Operators of data rooms need to replace a failed blower in a 1U network switch while the switch keeps running. We need the plug-in blower module that a technician changes from the rear aisle. Warm air reaches its bay from above and must leave through the rear panel.

The bay takes a body 127 mm wide and 35 mm high, sliding on the bay's floor. Seen from the aisle and measured from the bay's centre and floor, the chassis has M3 threads 69.5 mm left at height 34 and 71 mm right at height 29.5. The four-way power header, pitch 4.2 mm, is centred 33 mm right at height 14.5. It gathers 1.5 mm of misalignment, makes ground first, and expects plug tips 148.5 mm behind the panel. It carries 12 V, ground, a speed command and a speed signal.

The maker builds fans. A tool may have at most one side action, and the assembly line has no welding.

| Target | Limit |
|---|---|
| Yearly volume | 50,000 |
| Heat carried off | 265 W at 15 K air rise, with 200 Pa lost in the switch |
| Supply | 12 V ±10%, at most 6 A |
| Duty | continuous, five years, in air up to 50 °C |
| Rear face | within 155 mm wide and one rack unit (44.45 mm) high |
| Reach into the aisle | 35 mm |
| Pull when removing | 150 N |
| Openings | stop a 12 mm finger probe |
| Large plastic parts | UL 94 V-0 |
| Mass | 0.8 kg |
| Swap | two minutes, no tools |
| Factory cost | 20 US dollars |

The designer's answer:

**Air through 35 millimetres**

I start with the air. Carrying 265 W at a 15 K rise takes 265 / (1.2 × 1005 × 15) = 0.0146 m³/s, or about 15 l/s, against 200 Pa. In 50 °C air, at 1.09 kg/m³, it takes 16 l/s. The air comes in from above and leaves at the back, so it has to turn a right angle inside 35 mm. A flat centrifugal wheel on a vertical axis does that by its nature.

I compare one large wheel with two small ones side by side. One scroll fills the width: mine is 123 mm across, round a wheel with blade tips at 44 mm radius. At 5,500 rpm the tips run at 25 m/s, and ρu² is about 770 Pa. Two scrolls of half the width would hold wheels of about half the diameter. At the same speed ρu² falls to about 200 Pa, which the switch alone uses up. To match the large wheel they would have to run twice as fast, with two motors and two boards to pay for. One wheel it is.

The scroll widens by 5.5 mm each quarter turn from its tongue, and the outlet sits left of centre behind the faceplate. That leaves the right side for the handle. The wheel turns anticlockwise seen from above, with 57 forward-curved blades.

The height is spent as follows. The tray takes 1 mm and its dimples 1 mm, the scroll 31.5 mm, a gap 0.5 mm and the cover 1 mm. Inside, the wheel clears the floor by 1.2 mm and the lid by 1 mm. At the tongue its ring clears the wall by about 1 mm.

**Sheet outside, mouldings inside**

The scroll is a closed duct, so the case needs no side walls. Two walls of 35 × 125 mm in 1 mm steel would add 69 g and more folds, and hold nothing. The case is a tray, a cover and a faceplate, all 1 mm galvanised steel from progressive dies. Coil that is already zinc-coated saves a plating step, which serves the cost aim. The three pieces have about 0.041 m² of sheet. Going to 1.5 mm would add 160 g to an estimated 0.64 kg, and reach the mass limit with nothing left.

I could form the scroll in sheet too, but a spiral wall needs seams, and the line can't weld. Two mouldings in PBT-GF30 V0 carry the spiral, screw bosses, lead combs and latches. They part at 13 mm height and draw along the axis, with 1° of draft and no side action. The lid snaps on with three loops over barbs. A foam strip between lid and cover holds the outlet down and keeps exhaust from the inlet.

The wheel is moulded in the same material. Its stiffening ring has a 44 mm inner radius, while the back plate ends at about 43 mm. Two mould halves can therefore form both. With the plate carried out to the ring's 47 mm, steel could reach the ring's underside only from the side, between the blades.

The grille is 80 mm across with gaps of 6.8 mm at most, and about 76% open. The honeycomb has cells 9 mm across flats with 1.5 mm webs. About 1,250 mm² of it lies in front of the duct, so 15 l/s leaves at about 12 m/s.

**A motor inside the wheel**

No height is left for a motor above or below the wheel, so it goes in the hub: an outer-rotor motor with a 48 mm stator inside a drawn steel cup of 54 mm. A three-phase winding starts from any position but needs six power transistors. A single-phase winding needs four, and the cost aim settles it. Its weakness is the dead point. I taper the air gap along each pole shoe from 0.9 to 0.5 mm, so the rotor parks past that point and starts anticlockwise.

A plain sleeve bearing is cheaper, but five years in 50 °C air would dry its oil. I use two shielded 684 ball bearings in a turned brass tube, which is moulded into the scroll base. A spring under the rotor lifts the shaft until a clip bears on the lower inner ring, so both bearings are preloaded. The spring has 0.5 mm wire, a 4.9 mm mean diameter and three active coils. That gives 70,000 × 0.5⁴ / (8 × 4.9³ × 3) = 1.55 N/mm, and 4.6 N at 3 mm of compression. Under a knock, the rotor's boss lands on the tube after 0.4 mm.

Three screws close round the motor tie the scroll's 2.4 mm floor to the tray, and two more hold its rim. I estimate the first resonance at about 170 Hz, against 92 Hz at full speed. Six vents through hub and cup let the inlet draw cooling air through the winding.

**Going in live, coming out by hand**

The plug floats 0.5 mm each way in a keyed window in the rear wall, within the 1.5 mm that the header gathers. The board must ramp its supply up gently when it meets a live header. That need is missed so far: the model has only a bare board. Nor can it obey the speed command or send the speed signal yet; only their leads are drawn. The circuit is still to be designed, and for it I have to work out the board's capacitors and the surge that the switch's 12 V supply can bear.

The two panel screws are bought captive units with 4.5 mm of travel. Sprung out, their tips are level with the back of the faceplate, so the module slides home without scraping. They float 0.4 mm to find the threads, and nine turns drive them in.

For the handle, a strip folded from the faceplate would cost almost nothing, but 150 N on a 1 mm edge cuts into a finger. I mould a U in PC-ABS V0, 8.5 mm wide and 10.5 mm thick. Taken as a straight beam on its 33 mm screw spacing, it sees 150 × 33 / 4 = 1,240 N mm, and about 11 MPa in the cored section, against some 50 MPa at yield. One slide forms both screw holes.

Behind it, the faceplate spans 25.5 mm from its lower bend to the upper rivets. With a 50 mm strip sharing the load, less two 3.8 mm holes, the bending stress is about 135 MPa. That is near the yield of soft galvanised sheet, so I want a pull test. Three rivets carry the pull into the tray. Two rivets and two bent tabs tie the cover to the faceplate.

**Putting it together**

The base arrives with its tube inside, and the bearings are pressed in. The stator, soldered to its board and leads, is glued on the tube. The rotor is joined and balanced with putty in two rings of pockets. Spring and rotor drop in, then clip and dust seal go in from below, and the lid snaps on. The blower is screwed to the tray and the plug latched. The cover's two standoffs pass through the scroll's lugs and are screwed from below. Last, the faceplate with handle and panel screws slides over the cover's tabs. They are bent up and five rivets are set.

**Against the brief**

- Volume: met in the choice of tools; dies and moulds suit 50,000 a year.
- Bay, threads and header: met in size and place; the speed command and signal await the driver board's circuit. The body is 127 × 35 mm, with all heads flush or sunk. The screws sit 69.5 mm left at height 34 and 71 mm right at 29.5, the plug 33 mm right at 14.5, and the plug tips are 148.5 mm behind the faceplate's back.
- 265 W at 200 Pa: to be tested. I estimate 28 l/s in free air, 1.7 times the need at 50 °C; the flow against 200 Pa has to be measured, also at 10.8 V.
- Supply: not met until the driver limits the current. I estimate about 5 A at 12 V. The motor settles near 5,500 rpm, so it has no speed in reserve, and at 10.8 V the flow will drop. Left to itself at 13.2 V, it would run about 10% faster and draw 5 × 1.1² = 6.05 A, just over the limit. The driver must therefore hold the wheel at 5,500 rpm when the supply rises above 12 V. The same 60 W then takes 60 / 13.2 = 4.5 A. At standstill the 0.15 ohm winding would let through 13.2 / 0.15 = 88 A, so the driver must limit the starting current too. Neither limit is in the model: the driver board's circuit is still to be designed, and before release the current must be measured at 13.2 V, from the start on.
- Duty: to be tested. I estimate the winding at 75 °C in 50 °C air. The bearings' grease life at their running heat has to be worked out against 43,800 hours.
- Rear face: met, 152 of 155 mm wide and 42 of 44.45 mm high, with its top 43 mm above the bay's floor.
- Reach: met, 29.3 of 35 mm at the handle.
- 150 N: to be tested. The handle has margin; the faceplate is the weak link. If it stays bent, it needs a backing plate behind the handle.
- Finger probe: met. No opening in the faceplate or grille is wider than a honeycomb cell, 10.4 mm across corners against the probe's 12 mm, and the bay covers the open sides.
- V-0: met for handle, scroll, lid and wheel.
- Mass: estimated 0.64 kg, to be weighed.
- Swap: not met in a running switch until the board's gentle ramp is designed. No tools needed; the two minutes are to be timed.
- Cost: not costed; parts and labour must be priced against the 20 dollars before release. Pre-coated coil, the single-phase motor and tools with at most one slide serve it.

design.py (build123d, millimetres) builds the pieces and their assembly, and ends with product, the parts list, where each made piece names the folder of its shop programs. Its other words: bodies: what moves as one, the first standing still; joins: how the copies of a body hold; joints: a tree, each at 0 in the pose drawn; stops: copies that meet at the end of a range; springs: their two ends; cables: drawn only; order: each copy with the way it comes from, and how far; show: about six seconds of the product at work; set: formed after fitting; hosted: borne by the machine named in part_of; part_of: the larger machine; yearly: how many are made in a year; spec: the ratings, loads, sizes and flows of such a product; tools: tool points with their payload. Part 1 of 2:

FILE: design.py
"""Hot-swap blower module for a 1U network switch: air comes in through the cover's grille and leaves through the faceplate."""
from math import cos, pi, radians, sin, tan

from build123d import *


def polar(r, angle):
    return r * cos(radians(angle)), r * sin(radians(angle))


# Sheet case: the face lies at y = 0, the floor at z = 0. The bay is the switch maker's own.
SHEET, BEND_R = 1, 1
BODY_W, BODY_D, BODY_H = 127, 128, 35
BODY_FRONT = FACE_FOOT = 2 * SHEET + BEND_R
NOSE_END, NOSE_LOW, NOSE_HIGH = 136, 4, 25.5  # the stepped rear end
FACE_W, FACE_LOW_W, FACE_TOP, CORNER_R = 152, 131, 43, 1.5
EAR_LEFT_Z, EAR_RIGHT_Z = 27.5, 17.5
FLANGE_END = 15.5
CELL, CELL_PITCH, CELL_COLUMNS, CELL_X = 9, 10.5, 7, -55.5
VENT_TOP, VENT_WRAP = 32, 4.5
TAB_X, TAB_W, TAB_TOP = (-55.5, -9.5), 8, 37.5
TAB_BEND_R, TAB_OFF, TAB_CORNER_R, TAB_PLAY = 0.8, 0.2, 1.5, 0.3
AXIS_X, AXIS_Y = 5.5, 63
GRILLE_R, GRILLE_RINGS, RING_PITCH, RIB, SPOKES = 40, 4, 8.1, 1.6, 6

# Rivets and standoffs
RIVET_D, RIVET_HOLE, RIVET_HEAD, RIVET_CONE = 3.2, 3.3, 5.6, 120
RIVET_X, RIVET_Z, RIVET_EDGE = (12.5, 50.5), 28.5, 6
FLOOR_RIVETS = [(x, FLANGE_END - RIVET_EDGE) for x in (-RIVET_X[1], *RIVET_X)]
LIP_X, LIP_W, LIP_Z = sum(RIVET_X) / 2, RIVET_X[1] - RIVET_X[0] + 2 * RIVET_EDGE, RIVET_Z - RIVET_EDGE  # the cover's riveted lip
SHOULDERS = [(-BODY_W / 2, LIP_X - LIP_W / 2 - 2 * SHEET), (LIP_X + LIP_W / 2 + 2 * SHEET, BODY_W / 2)]  # beside it, the cover butts on the faceplate
M3, M3_PITCH, M3_CLEAR = 3, 0.5, 3.4
DIMPLE_D, DIMPLE_H = 7, 1
POSTS, POST_HEAD = [(-47, 110.5), (57, 103)], 6.2
POST_D, POST_SPIGOT, POST_HOLE, POST_CHAMFER = 5.4, 4.4, 4.5, 0.4
POST_L, POST_THREAD, WAFER_L = BODY_H - SHEET - DIMPLE_H, 9, 6
RIM_MOUNTS, MOUNT_SCREW_L, MOUNT_PITCH = [(-36.5, 118.5), (56, 30)], 8, 1.2  # the blower's own screws
HUB_MOUNTS, HUB_MOUNT_R, HUB_MOUNT_ANGLE = 3, 21, 90  # these tie the floor under the motor to the tray
HUB_BOSSES = [polar(HUB_MOUNT_R, HUB_MOUNT_ANGLE + k * 360 / HUB_MOUNTS) for k in range(HUB_MOUNTS)]
MOUNTS = RIM_MOUNTS + [(AXIS_X + x, AXIS_Y + y) for x, y in HUB_BOSSES]

# Plug: 4.2 mm pitch power connector, 2 x 2. The switch's header has the funnel, and a longer ground pin.
PLUG_X, PLUG_Z, PLUG_PITCH, PLUG_OUT, PLUG_PIN, PLUG_LEAD_IN = 33, 14.5, 4.2, 13.5, 3.7, 0.8
PLUG_BODY, PLUG_BACK, PLUG_FLOAT, PLUG_KEY, PLUG_BEVEL, PLUG_MOUTH = 9.6, 8, 0.5, 2, 0.9, 1.5
PLUG_WINDOW = (13, PLUG_BODY + 2 * PLUG_FLOAT)
LEAN_W = 30  # over the plug, the rear wall leans on a notch in the cover

# Middle lines of the folded sheets, in (y, z)
MID, TOP_MID = SHEET / 2, BODY_H - SHEET / 2
TRAY_LINE = [(BODY_FRONT, MID), (BODY_D - MID, MID), (BODY_D - MID, NOSE_LOW + MID), (NOSE_END - MID, NOSE_LOW + MID), (NOSE_END - MID, NOSE_HIGH - SHEET)]
COVER_LINE = [(BODY_FRONT, TOP_MID), (BODY_D - MID, TOP_MID), (BODY_D - MID, NOSE_HIGH - MID), (NOSE_END, NOSE_HIGH - MID)]
LIP_LINE = [(BODY_FRONT + SHEET, TOP_MID), (SHEET + MID, TOP_MID), (SHEET + MID, LIP_Z)]
TAB_LINE = [(BODY_FRONT, TOP_MID), (-MID - TAB_OFF, TOP_MID), (-MID - TAB_OFF, TAB_TOP)]
FLANGE_LINE = [(MID, FACE_FOOT + SHEET), (MID, SHEET + MID), (FLANGE_END, SHEET + MID)]
TAB_FLAT_END = TAB_BEND_R - TAB_OFF - pi / 2 * (TAB_BEND_R + MID) - (TAB_TOP - BODY_H - TAB_BEND_R)

# Handle
HANDLE_X, HANDLE_Z = 28, 15
HANDLE_R, HANDLE_LEG, HANDLE_W, HANDLE_T, HANDLE_EDGE = 16.5, 8.5, 8.5, 10.5, 1
POCKETS, POCKET, POCKET_R, POCKET_DEPTH, POCKET_WEB = 6, 4.2, 0.8, 3, 1.8
MARK_D, MARK_Y, MARK_DEPTH = 4.6, 6, 0.3
HANDLE_SCREW, HANDLE_SCREW_L, HANDLE_PILOT, HANDLE_PILOT_L, HANDLE_CLEAR = 3.5, 9.5, 2.8, 9.5, 3.8

# Captive panel screws, ISO metric M3 x 0.5, at unlike heights
CAPTIVES = {"left": (-69.5, 34), "right": (71, 29.5)}
FERRULE_D, FERRULE_L, FERRULE_BORE, SCREW_TRAVEL = 6.8, 7.5, 4.8, 4.5
FERRULE_HOLE, FERRULE_SHANK, FLARE_D = 5.5, 5.45, 6.3
SCREW_FLOAT, RETAINER_D, RETAINER_T, LEDGE_Z, LEDGE_T = 0.4, 3.7, 0.5, 4.1, 0.7
HEAD_D, HEAD_T, HEAD_EDGE, KNURLS, KNURL_DEPTH = 7.5, 2.6, 0.3, 30, 0.25
CROSS_L, CROSS_W, CROSS_CORE, CROSS_ROOT, CROSS_DEPTH = 4.4, 1, 2.6, 1.3, 2  # ISO 4757 H1
SLOT_W, SLOT_DEPTH, TIP_CHAMFER = 0.7, 0.6, 0.4
HEAD_Z = FERRULE_L + SCREW_TRAVEL
SHANK_D, SHANK_L, NECK_D, NECK_L, SCREW_L = 2.7, 2.5, 2.3, HEAD_Z - LEDGE_Z, HEAD_Z + SHEET
SPRING_D, SPRING_WIRE, SPRING_TURNS, SPRING_L = 4.4, 0.3, 5.5, NECK_L - LEDGE_T  # 11 long when free

# Scroll: measured from the blower's axis and its underside
BLOWER_Z, LID_GAP = SHEET + DIMPLE_H, 0.5
BLOWER_H, SEAM, WALL, FLOOR, DRAFT, ROOT_R = BODY_H - SHEET - LID_GAP - BLOWER_Z, 13, 2, 2.4, 1, 0.5
SEAM_INSET = SEAM * tan(radians(DRAFT))
LAP_INSET, LAP_H, LAP_PLAY = 1.15, 1.2, 0.1  # the step in the seam
SCROLL_R, SCROLL_STEP, TONGUE_R = 53.25, 5.5, 1
SCROLL_LEFT = -SCROLL_R - 2.5 * SCROLL_STEP
OUTLET_X, OUTLET_Y, INLET_R, INLET_LIP = -1, SHEET + 0.3 - AXIS_Y, 38.5, 1.5
LUGS, BOSSES = ([(x - AXIS_X, y - AXIS_Y) for x, y in places] for places in (POSTS, RIM_MOUNTS))
LUG_D, LUG_BORE = 9.5, POST_D + 0.8
MOUNT_D, MOUNT_H, MOUNT_PILOT = 6.4, 8, 2.5
RAMP_L, RAMP_H = 3, 0.8
GASKET_L, GASKET_W, GASKET_T, GASKET_SEAT = 61, 8, 1.5, 0.5
GASKET_PLACE = ((SCROLL_LEFT + OUTLET_X) / 2, OUTLET_Y + WALL + GASKET_W / 2, BLOWER_H - GASKET_SEAT)
FOOT_L, FOOT_W, FOOT_R = 34, 15, 3.5
LATCH_ANGLES = (-45, 70, 162)
LATCH_W, LATCH_LEG, LATCH_T, LATCH_Z, LATCH_BAR, LATCH_PLAY = 4, 1.6, 1, 3.5, 2, 0.2
BARB, BARB_LAND, BARB_H = 0.5, 0.6, 5
LOOP_IN, LOOP_GAP, LOOP_ROOT = 0.25, LATCH_W + 0.6, SEAM + 5
KEY_Y, KEY_L, KEY_H, KEY_PLAY = -43, 10, 2, 0.2
GUIDE_Y, GUIDE_L = 26, 6
LEAD_ANGLE, LEAD_R, GROOVE_W, GROOVE_DEPTH = 148, 20, 11, 1.4
COMB_R, COMB_L, COMB_GRIP = (32, 55), 3, 0.15
POWER_LEAD, SIGNAL_LEAD = (2.1, 1.7), (1.4, 0.9)  # 16 and 24 AWG: over the insulation, and the hole in the board
LEADS = [  # colour, size, lane in the groove, column and row in the plug
    ("black", POWER_LEAD, -3.9, (-1, 1)), ("yellow", SIGNAL_LEAD, -1.2, (1, 1)), ("blue", SIGNAL_LEAD, 1.2, (1, -1)), ("red", POWER_LEAD, 3.9, (-1, -1))]
LEAD_HOLES = [(tuple(Vector(LEAD_R, lane).rotate(Axis.Z, LEAD_ANGLE))[:2], hole) for _, (_, hole), lane, _ in LEADS]

# Motor
VOLTS, AMPS = 12, 5
BEARING_BORE, BEARING_D, BEARING_W, BEARING_RACE, BEARING_Z = 4, 9, 4, 5.6, (2.6, 11.5)  # 684ZZ, with two shields
BEARING_SEAT = BEARING_D - 0.005  # the moulding round the tube closes it 0.003 more, to M7; warm brass gives 0.004 back
SEAT_LEAD_L, SEAT_MOUTH = 0.5, BEARING_D + 0.4
SHAFT_D, SHAFT_Z, SHAFT_CHAMFER = BEARING_BORE - 0.005, 0.8, 0.3  # g5, so that the spring can slide the inner rings
CLIP_D, CLIP_GROOVE, CLIP_T, CLIP_PLAY = 7, 3.2, 0.6, 0.05  # DIN 6799
BOSS_Z, BOSS_TOP, BOSS_D, BOSS_BORE, BOSS_FLANGE, BOSS_NOSE = 19.5, 25.3, 11, 3.97, 15, 9
KNOCK_GAP = 0.4  # under a knock, the rotor's boss lands on the tube
TUBE_D, TUBE_BORE, TUBE_TOP, TUBE_CHAMFER = 12, 7.8, BOSS_Z - KNOCK_GAP, 0.3
TUBE_GROOVE_Z, TUBE_GROOVE_W, TUBE_GROOVE_D = 7, 2, 11
WELL_D, SEAL_D, SEAL_T = 20, 27, 0.2
BOARD_D, BOARD_HOLE, BOARD_T, BOARD_Z, BOARD_NOTCH = 51, 16.6, 1.2, BEARING_Z[0] + WALL, MOUNT_D + 0.4
STATOR_D, STACK_Z, STACK_H, POLES, POLE_W, YOKE = 48, 10.5, 9, 8, 5, 3
SHOE_T, SHOE_ANGLE, SHOE_TAPER, AIR_GAP = 2.5, 40, 0.4, 0.5
COIL_R, COIL_L, COIL_W, COIL_END = 16, 7.5, 9.4, 2  # 14 turns of 0.85 wire on each pole
PIN_R, PIN_D, PIN_HOLE = 22.5, 1, 1.3
STATOR_PINS = [polar(PIN_R, angle) for angle in (260, 280, 45, 180)]
HALL_R, HALL_ANGLE = 23.1, 180 / POLES - 7  # ahead of a slot, so that the current reverses while the back EMF is low
CUP_D, CUP_Z, CUP_TOP, CUP_R, CUP_HOLE = 54, 8.5, 23.5, 3, 12
MAGNET_D, MAGNET_BORE, MAGNET_H = CUP_D - 2 * SHEET - 0.1, STATOR_D + 2 * AIR_GAP, 12
STAKE_D, STAKE_T = 13, 0.5
PRELOAD_SPRING = dict(wire=0.5, outer=5.4, active_coils=3, free_length=7, fitted_length=BOSS_Z - BEARING_Z[1] - BEARING_W)

# Impeller
HUB_R, HUB_TOP, HUB_OPENING_R, HUB_GRIP, HUB_MARK_D = 29, CUP_TOP + WALL, 21.5, 0.08, 3
VENTS, HUB_VENT_R, HUB_VENT_ANGLE, HUB_VENT_L, HUB_VENT_W = 6, 24.4, -8, 4, 2.8  # the inlet sucks cooling air through the motor
CUP_VENT_R, CUP_VENT_D = 24, 3.6
BLADES, BLADE_T, BLADE_DRAFT = 57, 1.65, 0.7
BLADE_ARC = [(36.5, 0), (41, 0.4), (44.8, 3.2)]  # curved forward, for anticlockwise running
WHEEL_R, WHEEL_Z, WHEEL_TOP, PLATE_R = 44, 3.6, 28.5, 42.8
SHROUD_T, SHROUD_Z = 3, WHEEL_TOP - 3
HEEL_R, HEEL_H, HEEL_EDGE = 33.7, 4.3, 2
TRIM_POCKETS, TRIM_WEB = 12, 1.2  # in each of two planes; the putty that balances each rotor in them is left out
LOW_TRIM, TOP_TRIM = (30.7, 2.5, WHEEL_Z, 2.5), (WHEEL_R + SHROUD_T / 2, 1, WHEEL_TOP, -2)  # radius, width, mouth, depth
STUD_R, STUD_D, STUD_HOLE, STUD_HEAD, STUD_HEAD_T = 22.7, 2, 2.2, 3.2, 1.2  # one under each round mark

UP = (Align.CENTER, Align.CENTER, Align.MIN)
DOWN = (Align.CENTER, Align.CENTER, Align.MAX)


def turned(points):
    """A round solid from its outline in (r, z)."""
    with BuildPart() as solid:
        with BuildSketch(Plane.XZ):
            Polygon(*points, align=None)
        revolve(axis=Axis.Z)
    return solid.part


def folded(points, x, width, radius=BEND_R):
    """Folded sheet from its middle line in (y, z), centred on x."""
    with BuildPart() as sheet:
        with BuildSketch(Plane.YZ.offset(x)):
            with BuildLine():
                FilletPolyline(*points, radius=radius + MID)
            trace(line_width=SHEET)
        extrude(amount=width / 2, both=True)
    return sheet.part


def on_face(x, z, out=0):
    """A place on the faceplate, with z pointing out of it."""
    return Location((x, -out, z), (90, 0, 0))


def under_floor(x, y, z=0):
    return Location((x, y, z), (180, 0, 0))


def face_outline():
    ear, low = FACE_W / 2, FACE_LOW_W / 2
    with BuildSketch() as outline:
        Polygon((-low, FACE_FOOT), (low, FACE_FOOT), (low, EAR_RIGHT_Z), (ear, EAR_RIGHT_Z), (ear, FACE_TOP),
                (-ear, FACE_TOP), (-ear, EAR_LEFT_Z), (-low, EAR_LEFT_Z), align=None)
        fillet(outline.vertices(), CORNER_R)
    return outline.sketch


def honeycomb():
    """The vent's cells in (x, z), cut off at the top and at the bend."""
    with BuildSketch() as cells:
        with Locations([(CELL_X + column * CELL_PITCH * cos(radians(30)), VENT_TOP - CELL / 2 + (column % 2 / 2 - row) * CELL_PITCH)
                        for column in range(CELL_COLUMNS) for row in range(3 + column % 2)]):
            RegularPolygon(CELL / 2, 6, major_radius=False)
        with Locations((0, FACE_FOOT)):
            Rectangle(FACE_W, VENT_TOP - FACE_FOOT, align=(Align.CENTER, Align.MIN), mode=Mode.INTERSECT)
    return cells.sketch


def grille():
    with BuildSketch() as windows:
        Circle(GRILLE_R)
        for ring in range(GRILLE_RINGS, 0, -1):
            Circle(ring * RING_PITCH + RIB / 2, mode=Mode.SUBTRACT)
            Circle(ring * RING_PITCH - RIB / 2)
        with PolarLocations(0, SPOKES):
            Rectangle(GRILLE_R, RIB, align=(Align.MIN, Align.CENTER), mode=Mode.SUBTRACT)
        with PolarLocations(GRILLE_RINGS * RING_PITCH, SPOKES, start_angle=180 / SPOKES):
            Rectangle(RING_PITCH, RIB, align=(Align.MIN, Align.CENTER), mode=Mode.SUBTRACT)
    return windows.sketch


def plug_window():
    """The notch at the top takes the plug's key, so that the plug goes in one way up."""
    with BuildSketch() as window:
        Rectangle(*PLUG_WINDOW)
        Rectangle(PLUG_KEY + 2 * PLUG_FLOAT, PLUG_WINDOW[1] / 2 + PLUG_KEY, align=(Align.CENTER, Align.MIN))
        fillet(window.vertices(), SHEET / 2)
    return window.sketch


def make_faceplate():
    with BuildPart() as plate:
        with BuildSketch(Plane.XZ):
            add(face_outline())
        extrude(amount=-SHEET)
        add(folded(FLANGE_LINE, 0, BODY_W))
        with BuildSketch(Plane.XZ):
            add(honeycomb())
            for mouth in honeycomb().edges().group_by(Axis.Y)[0]:  # the lowest cells run round the bend
                with Locations(mouth.center()):
                    Rectangle(mouth.length, FACE_FOOT, align=(Align.CENTER, Align.MAX))
            with Locations([(x, TOP_MID) for x in TAB_X]):
                Rectangle(TAB_W + 2 * TAB_PLAY, SHEET + 2 * TAB_PLAY)
            with Locations([(HANDLE_X + side * HANDLE_R, HANDLE_Z) for side in (-1, 1)]):
                Circle(HANDLE_CLEAR / 2)
        extrude(amount=-VENT_WRAP, mode=Mode.SUBTRACT)
        with Locations([on_face(x, RIVET_Z) for x in RIVET_X]):
            CounterSinkHole(RIVET_HOLE / 2, RIVET_HEAD / 2, SHEET, RIVET_CONE)
        with Locations([Location((x, SHEET, z), (-90, 0, 0)) for x, z in CAPTIVES.values()]):
            CounterSinkHole(FERRULE_HOLE / 2, FLARE_D / 2, SHEET, 90)
        with Locations(FLOOR_RIVETS):
            Hole(RIVET_HOLE / 2, FACE_FOOT)
    return plate.part


def make_tray():
    with BuildPart() as tray:
        add(folded(TRAY_LINE, 0, BODY_W))
        with Locations((PLUG_X, NOSE_END - MID, NOSE_HIGH)):
            Box(LEAN_W, SHEET, SHEET, align=DOWN)
        for z, mode in ((SHEET, Mode.ADD), (0, Mode.SUBTRACT)):  # dimples carry the blower and sink the screw heads
            with Locations([(x, y, z) for x, y in POSTS + MOUNTS]):
                Cone(DIMPLE_D / 2 + DIMPLE_H, DIMPLE_D / 2, DIMPLE_H, align=UP, mode=mode)
        with Locations(POSTS + MOUNTS):
            Hole(M3_CLEAR / 2, BLOWER_Z)
        with Locations([under_floor(x, y) for x, y in FLOOR_RIVETS]):
            CounterSinkHole(RIVET_HOLE / 2, RIVET_HEAD / 2, SHEET, RIVET_CONE)
        with BuildSketch(Plane.XZ.offset(-NOSE_END)):
            with Locations((PLUG_X, PLUG_Z)):
                add(plug_window())
        extrude(amount=SHEET, mode=Mode.SUBTRACT)
    return tray.part


def make_cover(tabs_bent=True):
    """The tabs go through the faceplate straight, and are then bent up against it."""
    with BuildPart() as cover:
        add(folded(COVER_LINE, 0, BODY_W))
        add(folded(LIP_LINE, LIP_X, LIP_W))
        fillet(cover.edges().filter_by(Axis.Y).group_by(Axis.Z)[0], CORNER_R)
        for x0, x1 in SHOULDERS:
            with Locations((x0, SHEET, BODY_H)):
                Box(x1 - x0, BODY_FRONT, SHEET, align=(Align.MIN, Align.MIN, Align.MAX))
        if tabs_bent:
            for x in TAB_X:
                add(folded(TAB_LINE, x, TAB_W, TAB_BEND_R))
            fillet(cover.edges().filter_by(Axis.Y).group_by(Axis.Z)[-1], TAB_CORNER_R)
        else:
            with Locations([(x, TAB_FLAT_END, TOP_MID) for x in TAB_X]):
                Box(TAB_W, BODY_FRONT - TAB_FLAT_END, SHEET, align=(Align.CENTER, Align.MIN, Align.CENTER))
            fillet(cover.edges().filter_by(Axis.Z).group_by(Axis.Y)[0], TAB_CORNER_R)
        with BuildSketch(Plane.XY.offset(BODY_H)):
            with Locations((AXIS_X, AXIS_Y)):
                add(grille())
        extrude(amount=-SHEET, mode=Mode.SUBTRACT)
        with Locations((PLUG_X, NOSE_END, NOSE_HIGH)):
            Box(LEAN_W + 2 * TAB_PLAY, 2 * (SHEET + TAB_PLAY), SHEET, align=DOWN, mode=Mode.SUBTRACT)
        with Locations([(x, y, BODY_H) for x, y in POSTS]):
            CounterSinkHole(POST_HOLE / 2, POST_HEAD / 2, SHEET, RIVET_CONE)
        with Locations([on_face(x, RIVET_Z) for x in RIVET_X]):
            Hole(RIVET_HOLE / 2, 2 * SHEET)
    return cover.part


def handle_pilots():
    with BuildPart() as pilots:
        with Locations([on_face(side * HANDLE_R, 0) for side in (-1, 1)]):
            Cone(HANDLE_PILOT / 2, HANDLE_PILOT / 2 - 0.1, HANDLE_PILOT_L, align=UP)
    return pilots.part


def handle_channel():
    with BuildPart() as channel:  # cores the bow out from below
        with BuildSketch(Plane.XY.offset(-HANDLE_T / 2)):
            SlotArc(Edge.make_circle(HANDLE_R, Plane((0, -HANDLE_LEG, 0)), 180 + 90 / POCKETS, 360 - 90 / POCKETS), POCKET)
        extrude(amount=HANDLE_T - POCKET_DEPTH - POCKET_WEB, taper=2 * DRAFT)
    return channel.part


def make_handle():
    """A U about its parting plane, with its feet at y = 0."""
    outer, inner = HANDLE_R + HANDLE_W / 2, HANDLE_R - HANDLE_W / 2
    with BuildPart() as handle:
        with BuildSketch():
            SlotOverall(2 * (HANDLE_LEG + outer), 2 * outer, rotation=90)
            SlotOverall(2 * (HANDLE_LEG + inner), 2 * inner, rotation=90, mode=Mode.SUBTRACT)
        extrude(amount=HANDLE_T / 2, taper=DRAFT)
        fillet(handle.edges().group_by(Axis.Z)[-1], HANDLE_EDGE)
        split(bisect_by=Plane.XZ)
        mirror(about=Plane.XY)
        add(handle_channel(), mode=Mode.SUBTRACT)
        with BuildSketch(Plane.XY.offset(HANDLE_T / 2)):
            with Locations((0, -HANDLE_LEG)):
                with PolarLocations(HANDLE_R, POCKETS, 180 + 90 / POCKETS, 180):
                    RectangleRounded(POCKET, POCKET, POCKET_R)
        extrude(amount=-POCKET_DEPTH, taper=2 * DRAFT, mode=Mode.SUBTRACT)
        with Locations([(side * HANDLE_R, -MARK_Y, HANDLE_T / 2) for side in (-1, 1)]):
            Hole(MARK_D / 2, MARK_DEPTH)
        add(handle_pilots(), mode=Mode.SUBTRACT)
    return handle.part

def make_ferrule():
    """Its tail is flared into the ear. The screw floats in its ledge."""
    r, shank, bore, ledge, room = FERRULE_D / 2, FERRULE_SHANK / 2, FERRULE_BORE / 2, NECK_D / 2 + SCREW_FLOAT, RETAINER_D / 2 + SCREW_FLOAT
    return turned([(room, -SHEET), (FLARE_D / 2, -SHEET), (shank, FLARE_D / 2 - shank - SHEET), (shank, 0), (r, 0), (r, FERRULE_L - HEAD_EDGE),
                   (r - HEAD_EDGE, FERRULE_L), (bore, FERRULE_L), (bore, LEDGE_Z + LEDGE_T), (ledge, LEDGE_Z + LEDGE_T), (ledge, LEDGE_Z), (room, LEDGE_Z)])

def cross_recess():
    with BuildPart() as recess:
        Box(CROSS_L, CROSS_W, CROSS_DEPTH, align=DOWN)
        Box(CROSS_W, CROSS_L, CROSS_DEPTH, align=DOWN)
        Cone(CROSS_ROOT / 2, CROSS_L / 2, CROSS_DEPTH, align=DOWN, mode=Mode.INTERSECT)
        Cone(CROSS_W / 3, CROSS_CORE / 2, CROSS_DEPTH, align=DOWN)
    return recess.part


def make_thumb_screw():
    """The retaining ring behind its thread meets the ferrule's ledge, and keeps it captive."""
    with BuildPart() as screw:
        Cylinder(HEAD_D / 2, HEAD_T, align=UP)
        chamfer(screw.edges().filter_by(GeomType.CIRCLE), HEAD_EDGE)
        with BuildSketch():
            Polygon(*[polar(HEAD_D / 2 - KNURL_DEPTH * (k % 2), k * 180 / KNURLS) for k in range(2 * KNURLS)], align=None)
        extrude(amount=HEAD_T, mode=Mode.INTERSECT)
        Cylinder(SHANK_D / 2, SHANK_L, align=DOWN)
        Cylinder(NECK_D / 2, NECK_L, align=DOWN)
        with Locations((0, 0, -NECK_L)):
            Cylinder(RETAINER_D / 2, RETAINER_T, align=DOWN)
            Cylinder(M3 / 2, SCREW_L - NECK_L, align=DOWN)
        chamfer(screw.edges().sort_by(Axis.Z)[0], TIP_CHAMFER)
        with Locations((0, 0, HEAD_T)):
            add(cross_recess(), mode=Mode.SUBTRACT)
            Box(HEAD_D, SLOT_W, SLOT_DEPTH, align=DOWN, mode=Mode.SUBTRACT)
    return screw.part


def make_screw_spring():
    with BuildPart() as spring:
        with BuildLine():
            coil = Helix((SPRING_L - SPRING_WIRE) / SPRING_TURNS, SPRING_L - SPRING_WIRE, (SPRING_D - SPRING_WIRE) / 2, center=(0, 0, SPRING_WIRE / 2))
        with BuildSketch(Plane(coil @ 0, z_dir=coil % 0)):
            Circle(SPRING_WIRE / 2)
        sweep(is_frenet=True)
    return spring.part


def ring(outside, bore, height):
    with BuildPart() as tube:
        Cylinder(outside / 2, height, align=UP)
        Hole(bore / 2)
    return tube.part


def make_spring(wire, outer, fitted_length, **_):
    return ring(outer, outer - 2 * wire, fitted_length)


def scroll_arcs():
    """Centre, radius and starting angle of the three quarter circles by which the scroll widens from its tongue."""
    c = SCROLL_STEP / 2
    return [(centre, SCROLL_R + k * SCROLL_STEP, 90 * (k - 1)) for k, centre in enumerate([(c, c), (-c, c), (-c, -c)])]


def scroll_outline(inset, front=OUTLET_Y):
    with BuildSketch() as outline:
        with BuildLine():
            arcs = [CenterArc(centre, r - inset, start, 90) for centre, r, start in scroll_arcs()]
            first, last = arcs[0] @ 0, arcs[-1] @ 1
            Polyline(last, (last.X, front), (OUTLET_X - inset, front), (OUTLET_X - inset, first.Y), first)
        make_face()
        fillet(outline.vertices().sort_by_distance((OUTLET_X - inset, first.Y))[0], TONGUE_R + inset)
    return outline.sketch


def latch_places():
    """On the scroll's outer wall, with x pointing outward."""
    return [Pos(*centre) * Rot(0, 0, angle) * Pos(r, 0) for angle in LATCH_ANGLES for centre, r, start in scroll_arcs() if start <= angle < start + 90]


def columns(places, diameter, height):
    """Each is tied to the scroll by a rib. The standoffs pass through the lugs, and the blower's screws bite in the bosses."""
    with BuildPart() as tied:
        with BuildSketch():
            with Locations(places):
                Circle(diameter / 2)
        extrude(amount=height, taper=DRAFT)
        with BuildSketch():
            for place in map(Vector, places):
                SlotCenterPoint(place * (1 - LUG_D / 2 / place.length), place * (1 - LUG_D / place.length), WALL)
        extrude(amount=height, taper=DRAFT)
    return tied.part


def barb():
    lean = 0.15
    with BuildPart() as part:
        with BuildSketch(Plane.XZ):
            Polygon((-WALL / 2, 0), (0, 0), (lean, LATCH_Z), (lean + BARB, LATCH_Z), (lean + BARB, LATCH_Z + BARB_LAND), (-WALL / 2, LATCH_Z + BARB_H), align=None)
        extrude(amount=LATCH_W / 2, both=True)
    return part.part


def fence():
    """In front of the leads."""
    with BuildSketch() as outline:
        with Locations((SCROLL_LEFT, GUIDE_Y)):
            Rectangle(GUIDE_L + 2 * WALL, WALL, align=(Align.MIN, Align.MIN))
            Rectangle(WALL, GUIDE_L, align=(Align.MIN, Align.MIN))
    return outline.sketch


def lead_way():
    """The groove under the scroll, with two combs that grip the leads, and the window that they rise through to the board."""
    with BuildPart() as way:
        with Locations((LEAD_R, 0)):
            Box(SCROLL_R, GROOVE_W, GROOVE_DEPTH, align=(Align.MIN, Align.CENTER, Align.MIN))
            Box(GROOVE_W / 2, GROOVE_W, FLOOR, align=UP)
        with Locations([(r, 0) for r in COMB_R]):
            Box(COMB_L, GROOVE_W, GROOVE_DEPTH, align=UP, mode=Mode.SUBTRACT)
            for _, (d, _), lane, _ in LEADS:
                with Locations((0, lane)):
                    Box(COMB_L, d - COMB_GRIP, GROOVE_DEPTH, align=UP)
    return Rot(0, 0, LEAD_ANGLE) * way.part


def ramp():
    """The outlet rides up it onto the faceplate's flange, and rests there"""
    with BuildPart() as room:
        with BuildSketch(Plane.YZ):
            Polygon((OUTLET_Y - RAMP_L, 0), (OUTLET_Y + RAMP_L, 0), (OUTLET_Y - RAMP_L, 2 * RAMP_H), align=None)
        extrude(amount=WALL - SCROLL_LEFT, both=True)
    return room.part


def clip_well():
    """Room under the tube to slide the shaft's clip on."""
    return turned([(0, 0), (WELL_D / 2, 0), (WELL_D / 2 - 0.2, BEARING_Z[0]), (0, BEARING_Z[0])])


def make_scroll_base():
    seat_r, boss_r, rise = WELL_D / 2 + WALL, TUBE_D / 2 + WALL, tan(radians(DRAFT))
    with BuildPart() as base:
        extrude(scroll_outline(0), SEAM, taper=DRAFT)
        add([columns(LUGS, LUG_D, SEAM), columns(BOSSES, MOUNT_D, MOUNT_H)])
        with BuildSketch():  # foot in the rear corner
            with Locations((SCROLL_LEFT, LUGS[0][1])):
                RectangleRounded(FOOT_L, FOOT_W, FOOT_R, align=(Align.MIN, Align.MIN))
        extrude(amount=WALL, taper=DRAFT)
        extrude(fence(), SEAM, taper=DRAFT)
        with BuildSketch(Plane.XY.offset(FLOOR)):
            add(scroll_outline(WALL + SEAM_INSET, OUTLET_Y - WALL))
        room = extrude(amount=SEAM, taper=-DRAFT, mode=Mode.PRIVATE)
        add(room.fillet(ROOT_R, room.edges().group_by(Axis.Z)[0]), mode=Mode.SUBTRACT)
        extrude(Pos(0, 0, SEAM) * scroll_outline(LAP_INSET, OUTLET_Y - WALL), -LAP_H, mode=Mode.SUBTRACT)
        with Locations(latch_places()):
            add(barb())
        with Locations((SCROLL_LEFT + WALL / 2, KEY_Y, SEAM)):
            Box(2 * WALL, KEY_L, KEY_H, align=DOWN, mode=Mode.SUBTRACT)
        add(turned([(0, 0), (seat_r, 0), (seat_r - BOARD_Z * rise, BOARD_Z), (boss_r + STACK_Z * rise, BOARD_Z), (boss_r, STACK_Z), (0, STACK_Z)]))
        with Locations(HUB_BOSSES):  # they also set the angle of the board and the stator
            Cone(MOUNT_D / 2, MOUNT_D / 2 - MOUNT_H * rise, MOUNT_H, align=UP)
        add(clip_well(), mode=Mode.SUBTRACT)
        add(tube_outside(), mode=Mode.SUBTRACT)
        add([lead_way(), ramp()], mode=Mode.SUBTRACT)
        for places, bore, height in ((LUGS, LUG_BORE, SEAM), (BOSSES + HUB_BOSSES, MOUNT_PILOT, MOUNT_H)):
            with Locations(places):
                Cone(bore / 2, bore / 2 + height * rise / 2, height, align=UP, mode=Mode.SUBTRACT)
        with Locations((FLOOR_RIVETS[0][0] - AXIS_X, FLOOR_RIVETS[0][1] - AXIS_Y)):  # clears a rivet's tail
            Hole(RIVET_D, FLOOR)
    return base.part


def lid_outside():
    with BuildPart() as body:
        for outline in (scroll_outline(SEAM_INSET), fence()):
            extrude(Pos(0, 0, SEAM) * outline, BLOWER_H - SEAM, taper=DRAFT)
        add(Pos(0, 0, SEAM) * columns(LUGS, LUG_D, BLOWER_H - SEAM))
        with Locations([(x, y, SEAM) for x, y in LUGS]):  # widest where the standoffs enter
            Cone(LUG_BORE / 2, LUG_BORE / 2 + 0.3, BLOWER_H - SEAM, align=UP, mode=Mode.SUBTRACT)
        with Locations(GASKET_PLACE):
            Box(GASKET_L + 0.6, GASKET_W + 0.6, GASKET_SEAT, align=UP, mode=Mode.SUBTRACT)
    return body.part


def loop_window():
    with BuildPart() as window:
        with BuildSketch(Plane.XY.offset(LATCH_Z - LATCH_PLAY)):
            Rectangle(4 * LATCH_T, LOOP_GAP)
        extrude(amount=LOOP_ROOT - LATCH_Z + LATCH_PLAY, taper=-DRAFT)
    return window.part


def latch_loop():
    """Two legs and a bar that snaps under the barb."""
    with BuildPart() as loop:
        with BuildSketch(Plane.XY.offset(SEAM)):
            with Locations((LOOP_IN - 0.1, 0)):
                Rectangle(LATCH_T + 0.2, LOOP_GAP + 2 * LATCH_LEG, align=(Align.MIN, Align.CENTER))
        extrude(amount=LATCH_Z - LATCH_BAR - SEAM, taper=0.6 * DRAFT)
        with BuildSketch(Plane.XY.offset(SEAM)):
            with Locations((LOOP_IN + LATCH_T + 0.1, 0)):
                Rectangle(LATCH_T + WALL * 0.75, LOOP_GAP + 2 * LATCH_LEG, align=(Align.MAX, Align.CENTER))
        extrude(amount=LOOP_ROOT - SEAM, taper=DRAFT)
        add(loop_window(), mode=Mode.SUBTRACT)
    return loop.part


def make_scroll_lid():
    lip_z = SEAM - LAP_H + 2 * LAP_PLAY
    with BuildPart() as lid:
        add(lid_outside())
        extrude(Pos(0, 0, lip_z) * scroll_outline(LAP_INSET + LAP_PLAY), SEAM - lip_z)  # the lip that lines the walls up and seals the seam
        with Locations(latch_places()):
            add(latch_loop())
        with BuildSketch(Plane.XY.offset(lip_z)):
            add(scroll_outline(WALL + SEAM_INSET, OUTLET_Y - WALL))
        room = extrude(amount=BLOWER_H - WALL - lip_z, taper=DRAFT, mode=Mode.PRIVATE)
        add(room.fillet(ROOT_R, room.edges().group_by(Axis.Z)[-1]), mode=Mode.SUBTRACT)
        with Locations((0, 0, BLOWER_H)):
            Hole(INLET_R, WALL)
        fillet([e for e in lid.edges().filter_by(GeomType.CIRCLE).group_by(Axis.Z)[-1] if abs(e.radius - INLET_R) < 0.01], INLET_LIP)
        with Locations((SCROLL_LEFT + LAP_INSET + LAP_PLAY, KEY_Y, lip_z)):  # key at the outlet
            Box(WALL + SEAM_INSET - LAP_INSET - LAP_PLAY, KEY_L - 2 * KEY_PLAY, KEY_H - LAP_H, align=(Align.MIN, Align.CENTER, Align.MAX))
    return lid.part


def make_gasket():
    """Squeezed by a third under the cover: it holds the outlet down, and keeps the exhaust from the inlet."""
    with BuildPart() as gasket:
        with BuildSketch():
            RectangleRounded(GASKET_L, GASKET_W, ROOT_R)
        extrude(amount=GASKET_T)
    return gasket.part


def cup_shape(diameter, bottom, top, radius):
    with BuildPart() as body:
        with Locations((0, 0, bottom)):
            Cylinder(diameter / 2, top - bottom, align=UP)
        fillet(body.edges().sort_by(Axis.Z)[-1], radius)
    return body.part


def wheel_envelope():
    """The shroud lies outside the back plate, so that a two-plate mould draws the blades."""
    return turned([(0, WHEEL_Z), (PLATE_R, WHEEL_Z), (WHEEL_R, SHROUD_Z), (WHEEL_R + SHROUD_T, SHROUD_Z), (WHEEL_R + SHROUD_T - 0.1, WHEEL_TOP), (0, WHEEL_TOP)])


def on_cup(r, shift=0):
    """Places on the cup's top: under the hub's vents, or shifted on by a part of their pitch."""
    return [(*polar(r, HUB_VENT_ANGLE + (k + shift) * 360 / VENTS), CUP_TOP) for k in range(VENTS)]


def hub_room():
    with BuildPart() as room:
        add(cup_shape(CUP_D - HUB_GRIP, WHEEL_Z, CUP_TOP, CUP_R))
        with Locations((0, 0, WHEEL_Z)):
            Cone(CUP_D / 2 + 0.4, CUP_D / 2 + 0.1, CUP_TOP - 2 * CUP_R - WHEEL_Z, align=UP)
    return room.part


def trim_pockets(r, width, mouth, depth):
    """A ring of pockets for balancing putty, which the spin presses against their outer wall."""
    half = width / 2
    with BuildPart() as pockets:
        add(turned([(r - half, mouth), (r + half, mouth), (r + half - 0.05, mouth + depth), (r - half + 0.05, mouth + depth)]))
        with PolarLocations(r, TRIM_POCKETS):
            Box(2 * width, TRIM_WEB, WHEEL_TOP, align=UP, mode=Mode.SUBTRACT)
    return pockets.part


def make_impeller(staked=True):
    """It is pressed onto the cup. Its studs pass through the cup's top; staked hot, they fill their holes and keep it centred."""
    with BuildPart() as blade:
        with BuildSketch(Plane.XY.offset(WHEEL_Z + WALL)):
            SlotArc(Edge.make_three_point_arc(*BLADE_ARC), BLADE_T)
        extrude(amount=WHEEL_TOP - WHEEL_Z - WALL, taper=BLADE_DRAFT)
    with BuildPart() as wheel:
        with Locations((0, 0, WHEEL_Z)):
            Cone(HUB_R + 0.4, HUB_R, HUB_TOP - WHEEL_Z, align=UP)
            fillet(wheel.edges().sort_by(Axis.Z)[-1], CUP_R + WALL)
            Cylinder(WHEEL_R, WALL, align=UP)
        add(cup_shape(2 * HEEL_R, WHEEL_Z, WHEEL_Z + HEEL_H, HEEL_EDGE))
        fillet(wheel.edges().filter_by(GeomType.CIRCLE).filter_by_position(Axis.Z, WHEEL_Z + HEEL_H - 0.01, WHEEL_Z + HEEL_H + 0.01).sort_by(SortBy.RADIUS)[0], ROOT_R)
        add(turned([(WHEEL_R, SHROUD_Z), (WHEEL_R + 2 * SHROUD_T, SHROUD_Z), (WHEEL_R + 2 * SHROUD_T, WHEEL_TOP), (WHEEL_R + 0.1, WHEEL_TOP)]))
        with PolarLocations(0, BLADES):
            add(blade.part)
        add(wheel_envelope(), mode=Mode.INTERSECT)
        add([hub_room(), trim_pockets(*LOW_TRIM), trim_pockets(*TOP_TRIM)], mode=Mode.SUBTRACT)
        with BuildSketch(Plane.XY.offset(HUB_TOP)):
            Circle(HUB_OPENING_R)
            with PolarLocations(HUB_VENT_R, VENTS, HUB_VENT_ANGLE):
                SlotOverall(HUB_VENT_L, HUB_VENT_W)
        extrude(amount=-WALL - CUP_R, mode=Mode.SUBTRACT)
        with Locations((0, 0, HUB_TOP)):
            with PolarLocations(HUB_VENT_R, VENTS, HUB_VENT_ANGLE + 180 / VENTS):
                Hole(HUB_MARK_D / 2, 2 * MARK_DEPTH)
        with Locations(on_cup(STUD_R, 0.5)):
            if staked:
                Cylinder(STUD_HOLE / 2, SHEET, align=DOWN)
                with Locations((0, 0, -SHEET)):
                    Cylinder(STUD_HEAD / 2, STUD_HEAD_T, align=DOWN)
            else:
                Cylinder(STUD_D / 2, (SHEET * STUD_HOLE ** 2 + STUD_HEAD_T * STUD_HEAD ** 2) / STUD_D ** 2, align=DOWN)
    return wheel.part


def make_rotor_cup():
    with BuildPart() as cup:
        add(cup_shape(CUP_D, CUP_Z, CUP_TOP, CUP_R))
        add(cup_shape(CUP_D - 2 * SHEET, CUP_Z, CUP_TOP - SHEET, CUP_R - SHEET), mode=Mode.SUBTRACT)
        Hole(CUP_HOLE / 2, CUP_TOP)
        with Locations(on_cup(STUD_R, 0.5)):
            Hole(STUD_HOLE / 2, 2 * SHEET)
        with Locations(on_cup(CUP_VENT_R)):
            Hole(CUP_VENT_D / 2, 2 * SHEET)
    return cup.part


def boss_outline(spigot_d=CUP_HOLE, stake_d=STAKE_D, stake_t=STAKE_T):
    """The boss's outside, from the axis at its foot round to the axis at its top. Staking its rim under the cup swells it tight in the hole."""
    spigot, under, flange, nose = spigot_d / 2, CUP_TOP - SHEET, BOSS_FLANGE / 2, BOSS_NOSE / 2
    return [(0, BOSS_Z), (BOSS_D / 2, BOSS_Z), (BOSS_D / 2, under - stake_t), (stake_d / 2, under - stake_t), (stake_d / 2, under), (spigot, under),
            (spigot, CUP_TOP), (flange, CUP_TOP), (flange, CUP_TOP + 0.7), (flange - 0.3, CUP_TOP + 1), (nose + 0.5, CUP_TOP + 1), (nose, BOSS_TOP), (0, BOSS_TOP)]


def make_rotor_boss(outline=None):
    with BuildPart() as boss:
        add(turned(outline or boss_outline()))
        Hole(BOSS_BORE / 2, BOSS_TOP)
    return boss.part


def make_shaft():
    with BuildPart() as shaft:
        with Locations((0, 0, SHAFT_Z)):
            Cylinder(SHAFT_D / 2, BOSS_TOP - SHAFT_Z, align=UP)
        chamfer(shaft.edges().filter_by(GeomType.CIRCLE), SHAFT_CHAMFER)
        with Locations((0, 0, BEARING_Z[0] - CLIP_T)):
            add(ring(2 * SHAFT_D, CLIP_GROOVE, CLIP_T + CLIP_PLAY), mode=Mode.SUBTRACT)
    return shaft.part


def tube_outside():
    """A groove and a knurl lock the tube in the scroll base, which is moulded round it. The knurl is drawn plain"""
    with BuildPart() as tube:
        with Locations((0, 0, BEARING_Z[0])):
            Cylinder(TUBE_D / 2, TUBE_TOP - BEARING_Z[0], align=UP)
        chamfer(tube.edges().sort_by(Axis.Z)[-1], TUBE_CHAMFER)
        with Locations((0, 0, TUBE_GROOVE_Z)):
            add(ring(2 * TUBE_D, TUBE_GROOVE_D, TUBE_GROOVE_W), mode=Mode.SUBTRACT)
    return tube.part


def make_bearing_tube():
    """Both seats have a lead-in, and the preload keeps each outer ring against its shoulder."""
    seat, mouth, bore, (low, high) = BEARING_SEAT / 2, SEAT_MOUTH / 2, TUBE_BORE / 2, BEARING_Z
    with BuildPart() as tube:
        add(tube_outside())
        add(turned([(0, low), (mouth, low), (seat, low + SEAT_LEAD_L), (seat, low + BEARING_W), (bore, low + BEARING_W), (bore, high), (seat, high),
                    (seat, high + BEARING_W), (mouth, high + BEARING_W + SEAT_LEAD_L), (mouth, TUBE_TOP), (0, TUBE_TOP)]), mode=Mode.SUBTRACT)
    return tube.part


def board_outline():
    with BuildSketch() as outline:
        Circle(BOARD_D / 2)
        Circle(BOARD_HOLE / 2, mode=Mode.SUBTRACT)
        with PolarLocations(BOARD_D / 2, HUB_MOUNTS, HUB_MOUNT_ANGLE):
            SlotCenterToCenter(BOARD_D - 2 * HUB_MOUNT_R, BOARD_NOTCH, mode=Mode.SUBTRACT)
    return outline.sketch


def make_driver_board():
    with BuildPart() as board:
        extrude(board_outline(), BOARD_T)
        for place, hole in LEAD_HOLES + [(pin, PIN_HOLE) for pin in STATOR_PINS]:
            with Locations(place):
                Hole(hole / 2, BOARD_T)
    return board.part


def make_seal():
    with BuildPart() as seal:
        Cylinder(SEAL_D / 2, SEAL_T, align=DOWN)
    return seal.part


def pole():
    """The air gap narrows anticlockwise along the shoe, so the rotor parks past its dead point and starts that way."""
    r, half = STATOR_D / 2, SHOE_ANGLE / 2
    with BuildSketch() as outline:
        with BuildLine():
            face = ThreePointArc(polar(r - SHOE_TAPER, -half), (r - SHOE_TAPER / 2, 0), polar(r, half))
            back = CenterArc((0, 0), r - SHOE_T, -half, SHOE_ANGLE)
            for end in (0, 1):
                Line(face @ end, back @ end)
        make_face()
        Rectangle(r - SHOE_T / 2, POLE_W, align=(Align.MIN, Align.CENTER))
    return outline.sketch

def make_stator():
    """Wound poles, with the winding's two pins and two more that only hold the board."""
    with BuildPart() as stator:
        with BuildSketch(Plane.XY.offset(STACK_Z)):
            with PolarLocations(0, POLES):
                add(pole())
            Circle(TUBE_D / 2 + YOKE)
            Circle(TUBE_D / 2 + 0.02, mode=Mode.SUBTRACT)
        extrude(amount=STACK_H)
        with Locations((0, 0, STACK_Z + STACK_H / 2)):
            with PolarLocations(COIL_R, POLES):
                Box(COIL_L, COIL_W, STACK_H + 2 * COIL_END)
        with Locations([(x, y, STACK_Z) for x, y in STATOR_PINS]):
            Cylinder(PIN_D / 2, STACK_Z - BOARD_Z + 1, align=DOWN)
    return stator.part


def make_bearing():
    """Inner and outer ring."""
    with BuildPart() as inner:
        add(ring(BEARING_RACE - 0.3, BEARING_BORE, BEARING_W))
        with Locations((0, 0, BEARING_W / 4)):
            add(ring(BEARING_RACE, BEARING_BORE, BEARING_W / 2))
    with BuildPart() as outer:
        add(ring(BEARING_D, BEARING_RACE - 0.25, BEARING_W))
        with Locations((0, 0, BEARING_W / 2)):
            Cylinder(BEARING_RACE / 2 + 0.03, BEARING_W / 2 + 0.04, mode=Mode.SUBTRACT)
        with Locations((0, 0, 0), (0, 0, BEARING_W)):  # the shields lie below the faces
            Cylinder(TUBE_BORE / 2, 0.6, mode=Mode.SUBTRACT)
    return inner.part, outer.part

def make_clip():
    with BuildPart() as clip:
        add(ring(CLIP_D, CLIP_GROOVE, CLIP_T))
        Box(0.85 * CLIP_GROOVE, CLIP_D, CLIP_T, align=(Align.CENTER, Align.MIN, Align.MIN), mode=Mode.SUBTRACT)
    return clip.part


def silo(bevelled):
    """Two of the four are bevelled underneath, so that the plug mates one way up."""
    with BuildPart() as tower:
        Box(PLUG_PIN, PLUG_OUT, PLUG_PIN, align=(Align.CENTER, Align.MIN, Align.CENTER))
        chamfer(tower.edges().group_by(Axis.Y)[-1], PLUG_LEAD_IN)
        with BuildSketch(Plane.XZ) as section:
            Rectangle(PLUG_PIN, PLUG_PIN)
            chamfer(section.vertices().group_by(Axis.Y)[0], PLUG_BEVEL if bevelled else 0.2)
            fillet(section.vertices().group_by(Axis.Y)[-1], 0.4)
        extrude(amount=-PLUG_OUT, mode=Mode.INTERSECT)
        with Locations((0, PLUG_OUT)):
            Box(PLUG_MOUTH, 9, PLUG_MOUTH, align=(Align.CENTER, Align.MAX, Align.CENTER), mode=Mode.SUBTRACT)
    return tower.part


def make_plug():
    """Its flange bears outside the rear wall, its two latches inside. The key on its top runs in the window's notch."""
    side, back = PLUG_WINDOW[0] / 2, -PLUG_BACK
    with BuildPart() as plug:
        with BuildSketch():
            Polygon((side - 2, back), (side - 0.5, back), (side + 0.8, -SHEET), (side - 0.1, -SHEET), (side - 1, back + 1.5), (side - 2, back + 1.5), align=None)
            mirror(about=Plane.YZ)
        extrude(amount=2, both=True)
        for width, height, y0, y1 in ((PLUG_BODY, PLUG_BODY, back, 4), (2 * (side - PLUG_FLOAT), PLUG_BODY, -SHEET, 0), (16, 14, 0, 1.5)):
            with Locations((0, (y0 + y1) / 2)):
                Box(width, y1 - y0, height)
        Box(PLUG_KEY, PLUG_BACK, PLUG_BODY / 2 + PLUG_KEY, align=(Align.CENTER, Align.MAX, Align.MIN))
        for *_, (column, row) in LEADS:
            add(Pos(column * PLUG_PITCH / 2, 0, row * PLUG_PITCH / 2) * silo(column == row))
    return plug.part


def make_standoff():
    """Its spigot is riveted flush into the cover's countersink."""
    head, spigot, barrel, edge, slope = POST_HEAD / 2, POST_SPIGOT / 2, POST_D / 2, 0.2, tan(radians(RIVET_CONE / 2))
    return turned([(0, 0), (head - 2 * edge, 0), (head - edge, -edge / slope), (spigot, (spigot - head) / slope), (spigot, -SHEET), (barrel, -SHEET),
                   (barrel, POST_CHAMFER - POST_L), (barrel - POST_CHAMFER, -POST_L), (M3 / 2, -POST_L), (M3 / 2, POST_THREAD - POST_L), (0, POST_THREAD - POST_L)])


def make_wafer_screw(length):
    with BuildPart() as screw:
        Cylinder(M3, 0.8, align=UP)
        Cylinder(M3 / 2, length, align=DOWN)
        with Locations((0, 0, 0.8)):
            with PolarLocations(0, 2, 0, 180):
                Box(2.6, 0.6, 1.2, align=DOWN, mode=Mode.SUBTRACT)
    return screw.part


def make_handle_screw():
    r = HANDLE_SCREW / 2
    return turned([(0, -HANDLE_SCREW_L), (0.35, -HANDLE_SCREW_L), (r, 2.8 - HANDLE_SCREW_L), (r, 0), (3.3, 0), (3.3, 1.7), (2.25, 2.9), (0, 2.9)])


def make_rivet():
    head, r, bore, grip, tail = RIVET_HEAD / 2, RIVET_D / 2, 1.2, 2 * SHEET, 2.8
    sunk = (head - r) / tan(radians(RIVET_CONE / 2))
    return turned([(head - 0.3, 0), (head, 0), (r, -sunk), (r, -grip), (r + 0.6, -grip), (r + 0.2, -grip - tail), (bore, -grip - tail), (bore, -sunk)])


def lead(colour, size, lane, socket):
    """From the board, along the groove, in a loop through the rear corner and into the plug."""
    (d, _), (column, row), shift = size, socket, 0.75 * lane
    spot = lambda r, z: Vector(AXIS_X, AXIS_Y, BLOWER_Z + z) + Vector(r, lane).rotate(Axis.Z, LEAD_ANGLE)
    groove = [(spot(r, GROOVE_DEPTH - d / 2), Vector(polar(1, LEAD_ANGLE))) for r in (LEAD_R + 3, 45, 66)]
    pin = Vector(PLUG_X + column * PLUG_PITCH / 2, NOSE_END - PLUG_BACK, PLUG_Z + row * PLUG_PITCH / 2)
    way = [(spot(LEAD_R, BOARD_Z), (0, 0, -1)), *groove,
           ((-58 - shift, 108, 10), (0, 1, 1)), ((-57 - shift, 117, 22 - shift), (0.5, 1, 1)), ((-40, 125.5, 21 - 1.1 * shift), (1, 0, -0.2)),
           ((12, 127.5 - column, PLUG_Z - 1.1 * shift), (1, 0, 0)), (pin + Vector(-4, -4.3 - 1.5 * column, 0), (1, 0, 0)), (pin, (0, 1, 0))]
    return {"d": d, "finish": f"{colour} plastic", "through": [["frame", list(p), list(heading)] for p, heading in way]}


if __name__ == "__main__":
    blower = Pos(AXIS_X, AXIS_Y, BLOWER_Z)
    ferrule, thumb_screw, screw_spring = make_ferrule(), make_thumb_screw(), make_screw_spring()
    standoff, handle_screw, rivet = make_standoff(), make_handle_screw(), make_rivet()
    floor_screw, blower_screw = make_wafer_screw(WAFER_L), make_wafer_screw(MOUNT_SCREW_L)
    inner_ring, outer_ring = make_bearing()
    assembly = Compound(children=[
        make_tray(),  # Tray-1
        make_cover(),  # Cover-1
        make_faceplate(),  # Faceplate-1
        Pos(HANDLE_X, 0, HANDLE_Z) * make_handle(),  # Handle-1
        *[on_face(HANDLE_X + side * HANDLE_R, HANDLE_Z, -SHEET) * Rot(180, 0, 0) * handle_screw for side in (-1, 1)],  # Handle screw
        *[on_face(x, z) * ferrule for x, z in CAPTIVES.values()],  # Ferrule
        *[on_face(x, z, HEAD_Z) * Rot(0, 0, turn) * thumb_screw for (x, z), turn in zip(CAPTIVES.values(), (90, -40))],  # Thumb screw
        *[on_face(x, z, LEDGE_Z + LEDGE_T) * screw_spring for x, z in CAPTIVES.values()],  # Screw spring
        *[on_face(x, RIVET_Z) * rivet for x in RIVET_X],  # Rivet
        *[under_floor(x, y) * rivet for x, y in FLOOR_RIVETS],  # Rivet
        *[Pos(x, y, BODY_H) * standoff for x, y in POSTS],  # Standoff
        *[under_floor(x, y, DIMPLE_H) * floor_screw for x, y in POSTS],  # Floor screw
        *[under_floor(x, y, DIMPLE_H) * blower_screw for x, y in MOUNTS],  # Blower screw
        Pos(PLUG_X, NOSE_END, PLUG_Z) * make_plug(),  # Plug-1
        blower * make_scroll_base(),  # Scroll base-1
        blower * make_scroll_lid(),  # Scroll lid-1
        blower * Pos(GASKET_PLACE) * make_gasket(),  # Outlet gasket-1
        blower * make_bearing_tube(),  # Bearing tube-1
        *[blower * Pos(0, 0, z) * outer_ring for z in BEARING_Z],  # Bearing outer ring
        *[blower * Pos(0, 0, z) * inner_ring for z in BEARING_Z],  # Bearing inner ring
        blower * Pos(0, 0, BOARD_Z) * make_driver_board(),  # Driver board-1
        blower * make_stator(),  # Stator-1
        blower * make_impeller(),  # Impeller-1
        blower * make_rotor_cup(),  # Rotor cup-1
        blower * make_rotor_boss(),  # Rotor boss-1
        blower * Pos(0, 0, CUP_Z) * ring(MAGNET_D, MAGNET_BORE, MAGNET_H),  # Magnet ring-1
        blower * make_shaft(),  # Shaft-1
        blower * Pos(0, 0, BEARING_Z[1] + BEARING_W) * make_spring(**PRELOAD_SPRING),  # Preload spring-1
        blower * Pos(0, 0, BEARING_Z[0] - CLIP_T) * make_clip(),  # Shaft clip-1
        blower * make_seal(),  # Dust seal-1
    ])

ABOVE, BELOW, FRONT, REAR = [0, 0, 1], [0, 0, -1], [0, -1, 0], [0, 1, 0]
SIDES = [(n, side, x, z) for n, (side, (x, z)) in enumerate(CAPTIVES.items(), 1)]
PANEL_SCREW = "flare-in captive panel screw M3, spring-loaded, knurled combi head, travel 4.5, float 0.4"

product = {
    "name": "Switch blower fan module",
    "yearly": 50000,
    "part_of": "network switch",
    "pieces": {
        "Tray": {"folder": "tray", "material": "galvanised steel DX51D", "finish": "zinc steel"},
        "Cover": {"folder": "cover", "material": "galvanised steel DX51D", "finish": "zinc steel", "set": True},
        "Faceplate": {"folder": "faceplate", "material": "galvanised steel DX51D", "finish": "#3a3a3c paint"},
        "Handle": {"folder": "handle", "material": "PC-ABS V0", "finish": "black plastic"},
        "Scroll base": {"folder": "scroll_base", "material": "PBT-GF30 V0", "finish": "black plastic"},
        "Scroll lid": {"folder": "scroll_lid", "material": "PBT-GF30 V0", "finish": "black plastic"},
        "Impeller": {"folder": "impeller", "material": "PBT-GF30 V0", "finish": "black plastic", "set": True},
        "Rotor cup": {"folder": "rotor_cup", "material": "steel DC01", "finish": "blackened steel"},
        "Rotor boss": {"folder": "rotor_boss", "material": "cold-heading steel C10C", "finish": "blackened steel", "set": True},
        "Shaft": {"folder": "shaft", "material": "stainless steel 420", "finish": "stainless steel"},
        "Bearing tube": {"folder": "bearing_tube", "material": "brass C360", "finish": "brass"},
        "Preload spring": {"folder": "preload_spring", "material": "stainless steel 304", "finish": "stainless steel"},
        "Driver board": {"folder": "driver_board", "material": "FR4", "finish": "green plastic"},
        "Dust seal": {"folder": "dust_seal", "material": "PET", "finish": "white plastic"},
        "Outlet gasket": {"folder": "outlet_gasket", "material": "foam", "finish": "black foam"},
        "Stator": {"bought": "wound stator 48 x 9 of a fan motor, 8 poles, gap tapered for anticlockwise running, 0.15 ohm, 12 V 60 W 5500 rpm; in this blower 60 CFM 930 Pa",
                   "material": "copper", "finish": "copper", "grams": 88},
        "Magnet ring": {"bought": "bonded NdFeB ring magnet 52 x 49 x 12, 8 poles, 0.65 T", "material": "bonded NdFeB", "finish": "dark grey plastic", "grams": 17},
        "Bearing outer ring": {"bought": "BEARING 684"},
        "Bearing inner ring": {"bought": "BEARING 684"},
        "Shaft clip": {"bought": "DIN6799 3.2"},
        "Handle screw": {"bought": "TAPPING 3.5x9.5"},
        "Plug": {"bought": "keyed blind-mate panel connector 2 x 2, pitch 4.2, crimp contacts 13 A, float 0.5, for a funnelled header that gathers 1.5 and makes ground first",
                 "material": "PA6 V0", "finish": "white plastic", "grams": 3},
        "Ferrule": {"bought": PANEL_SCREW, "material": "steel", "finish": "nickel", "grams": 1.2, "set": True},
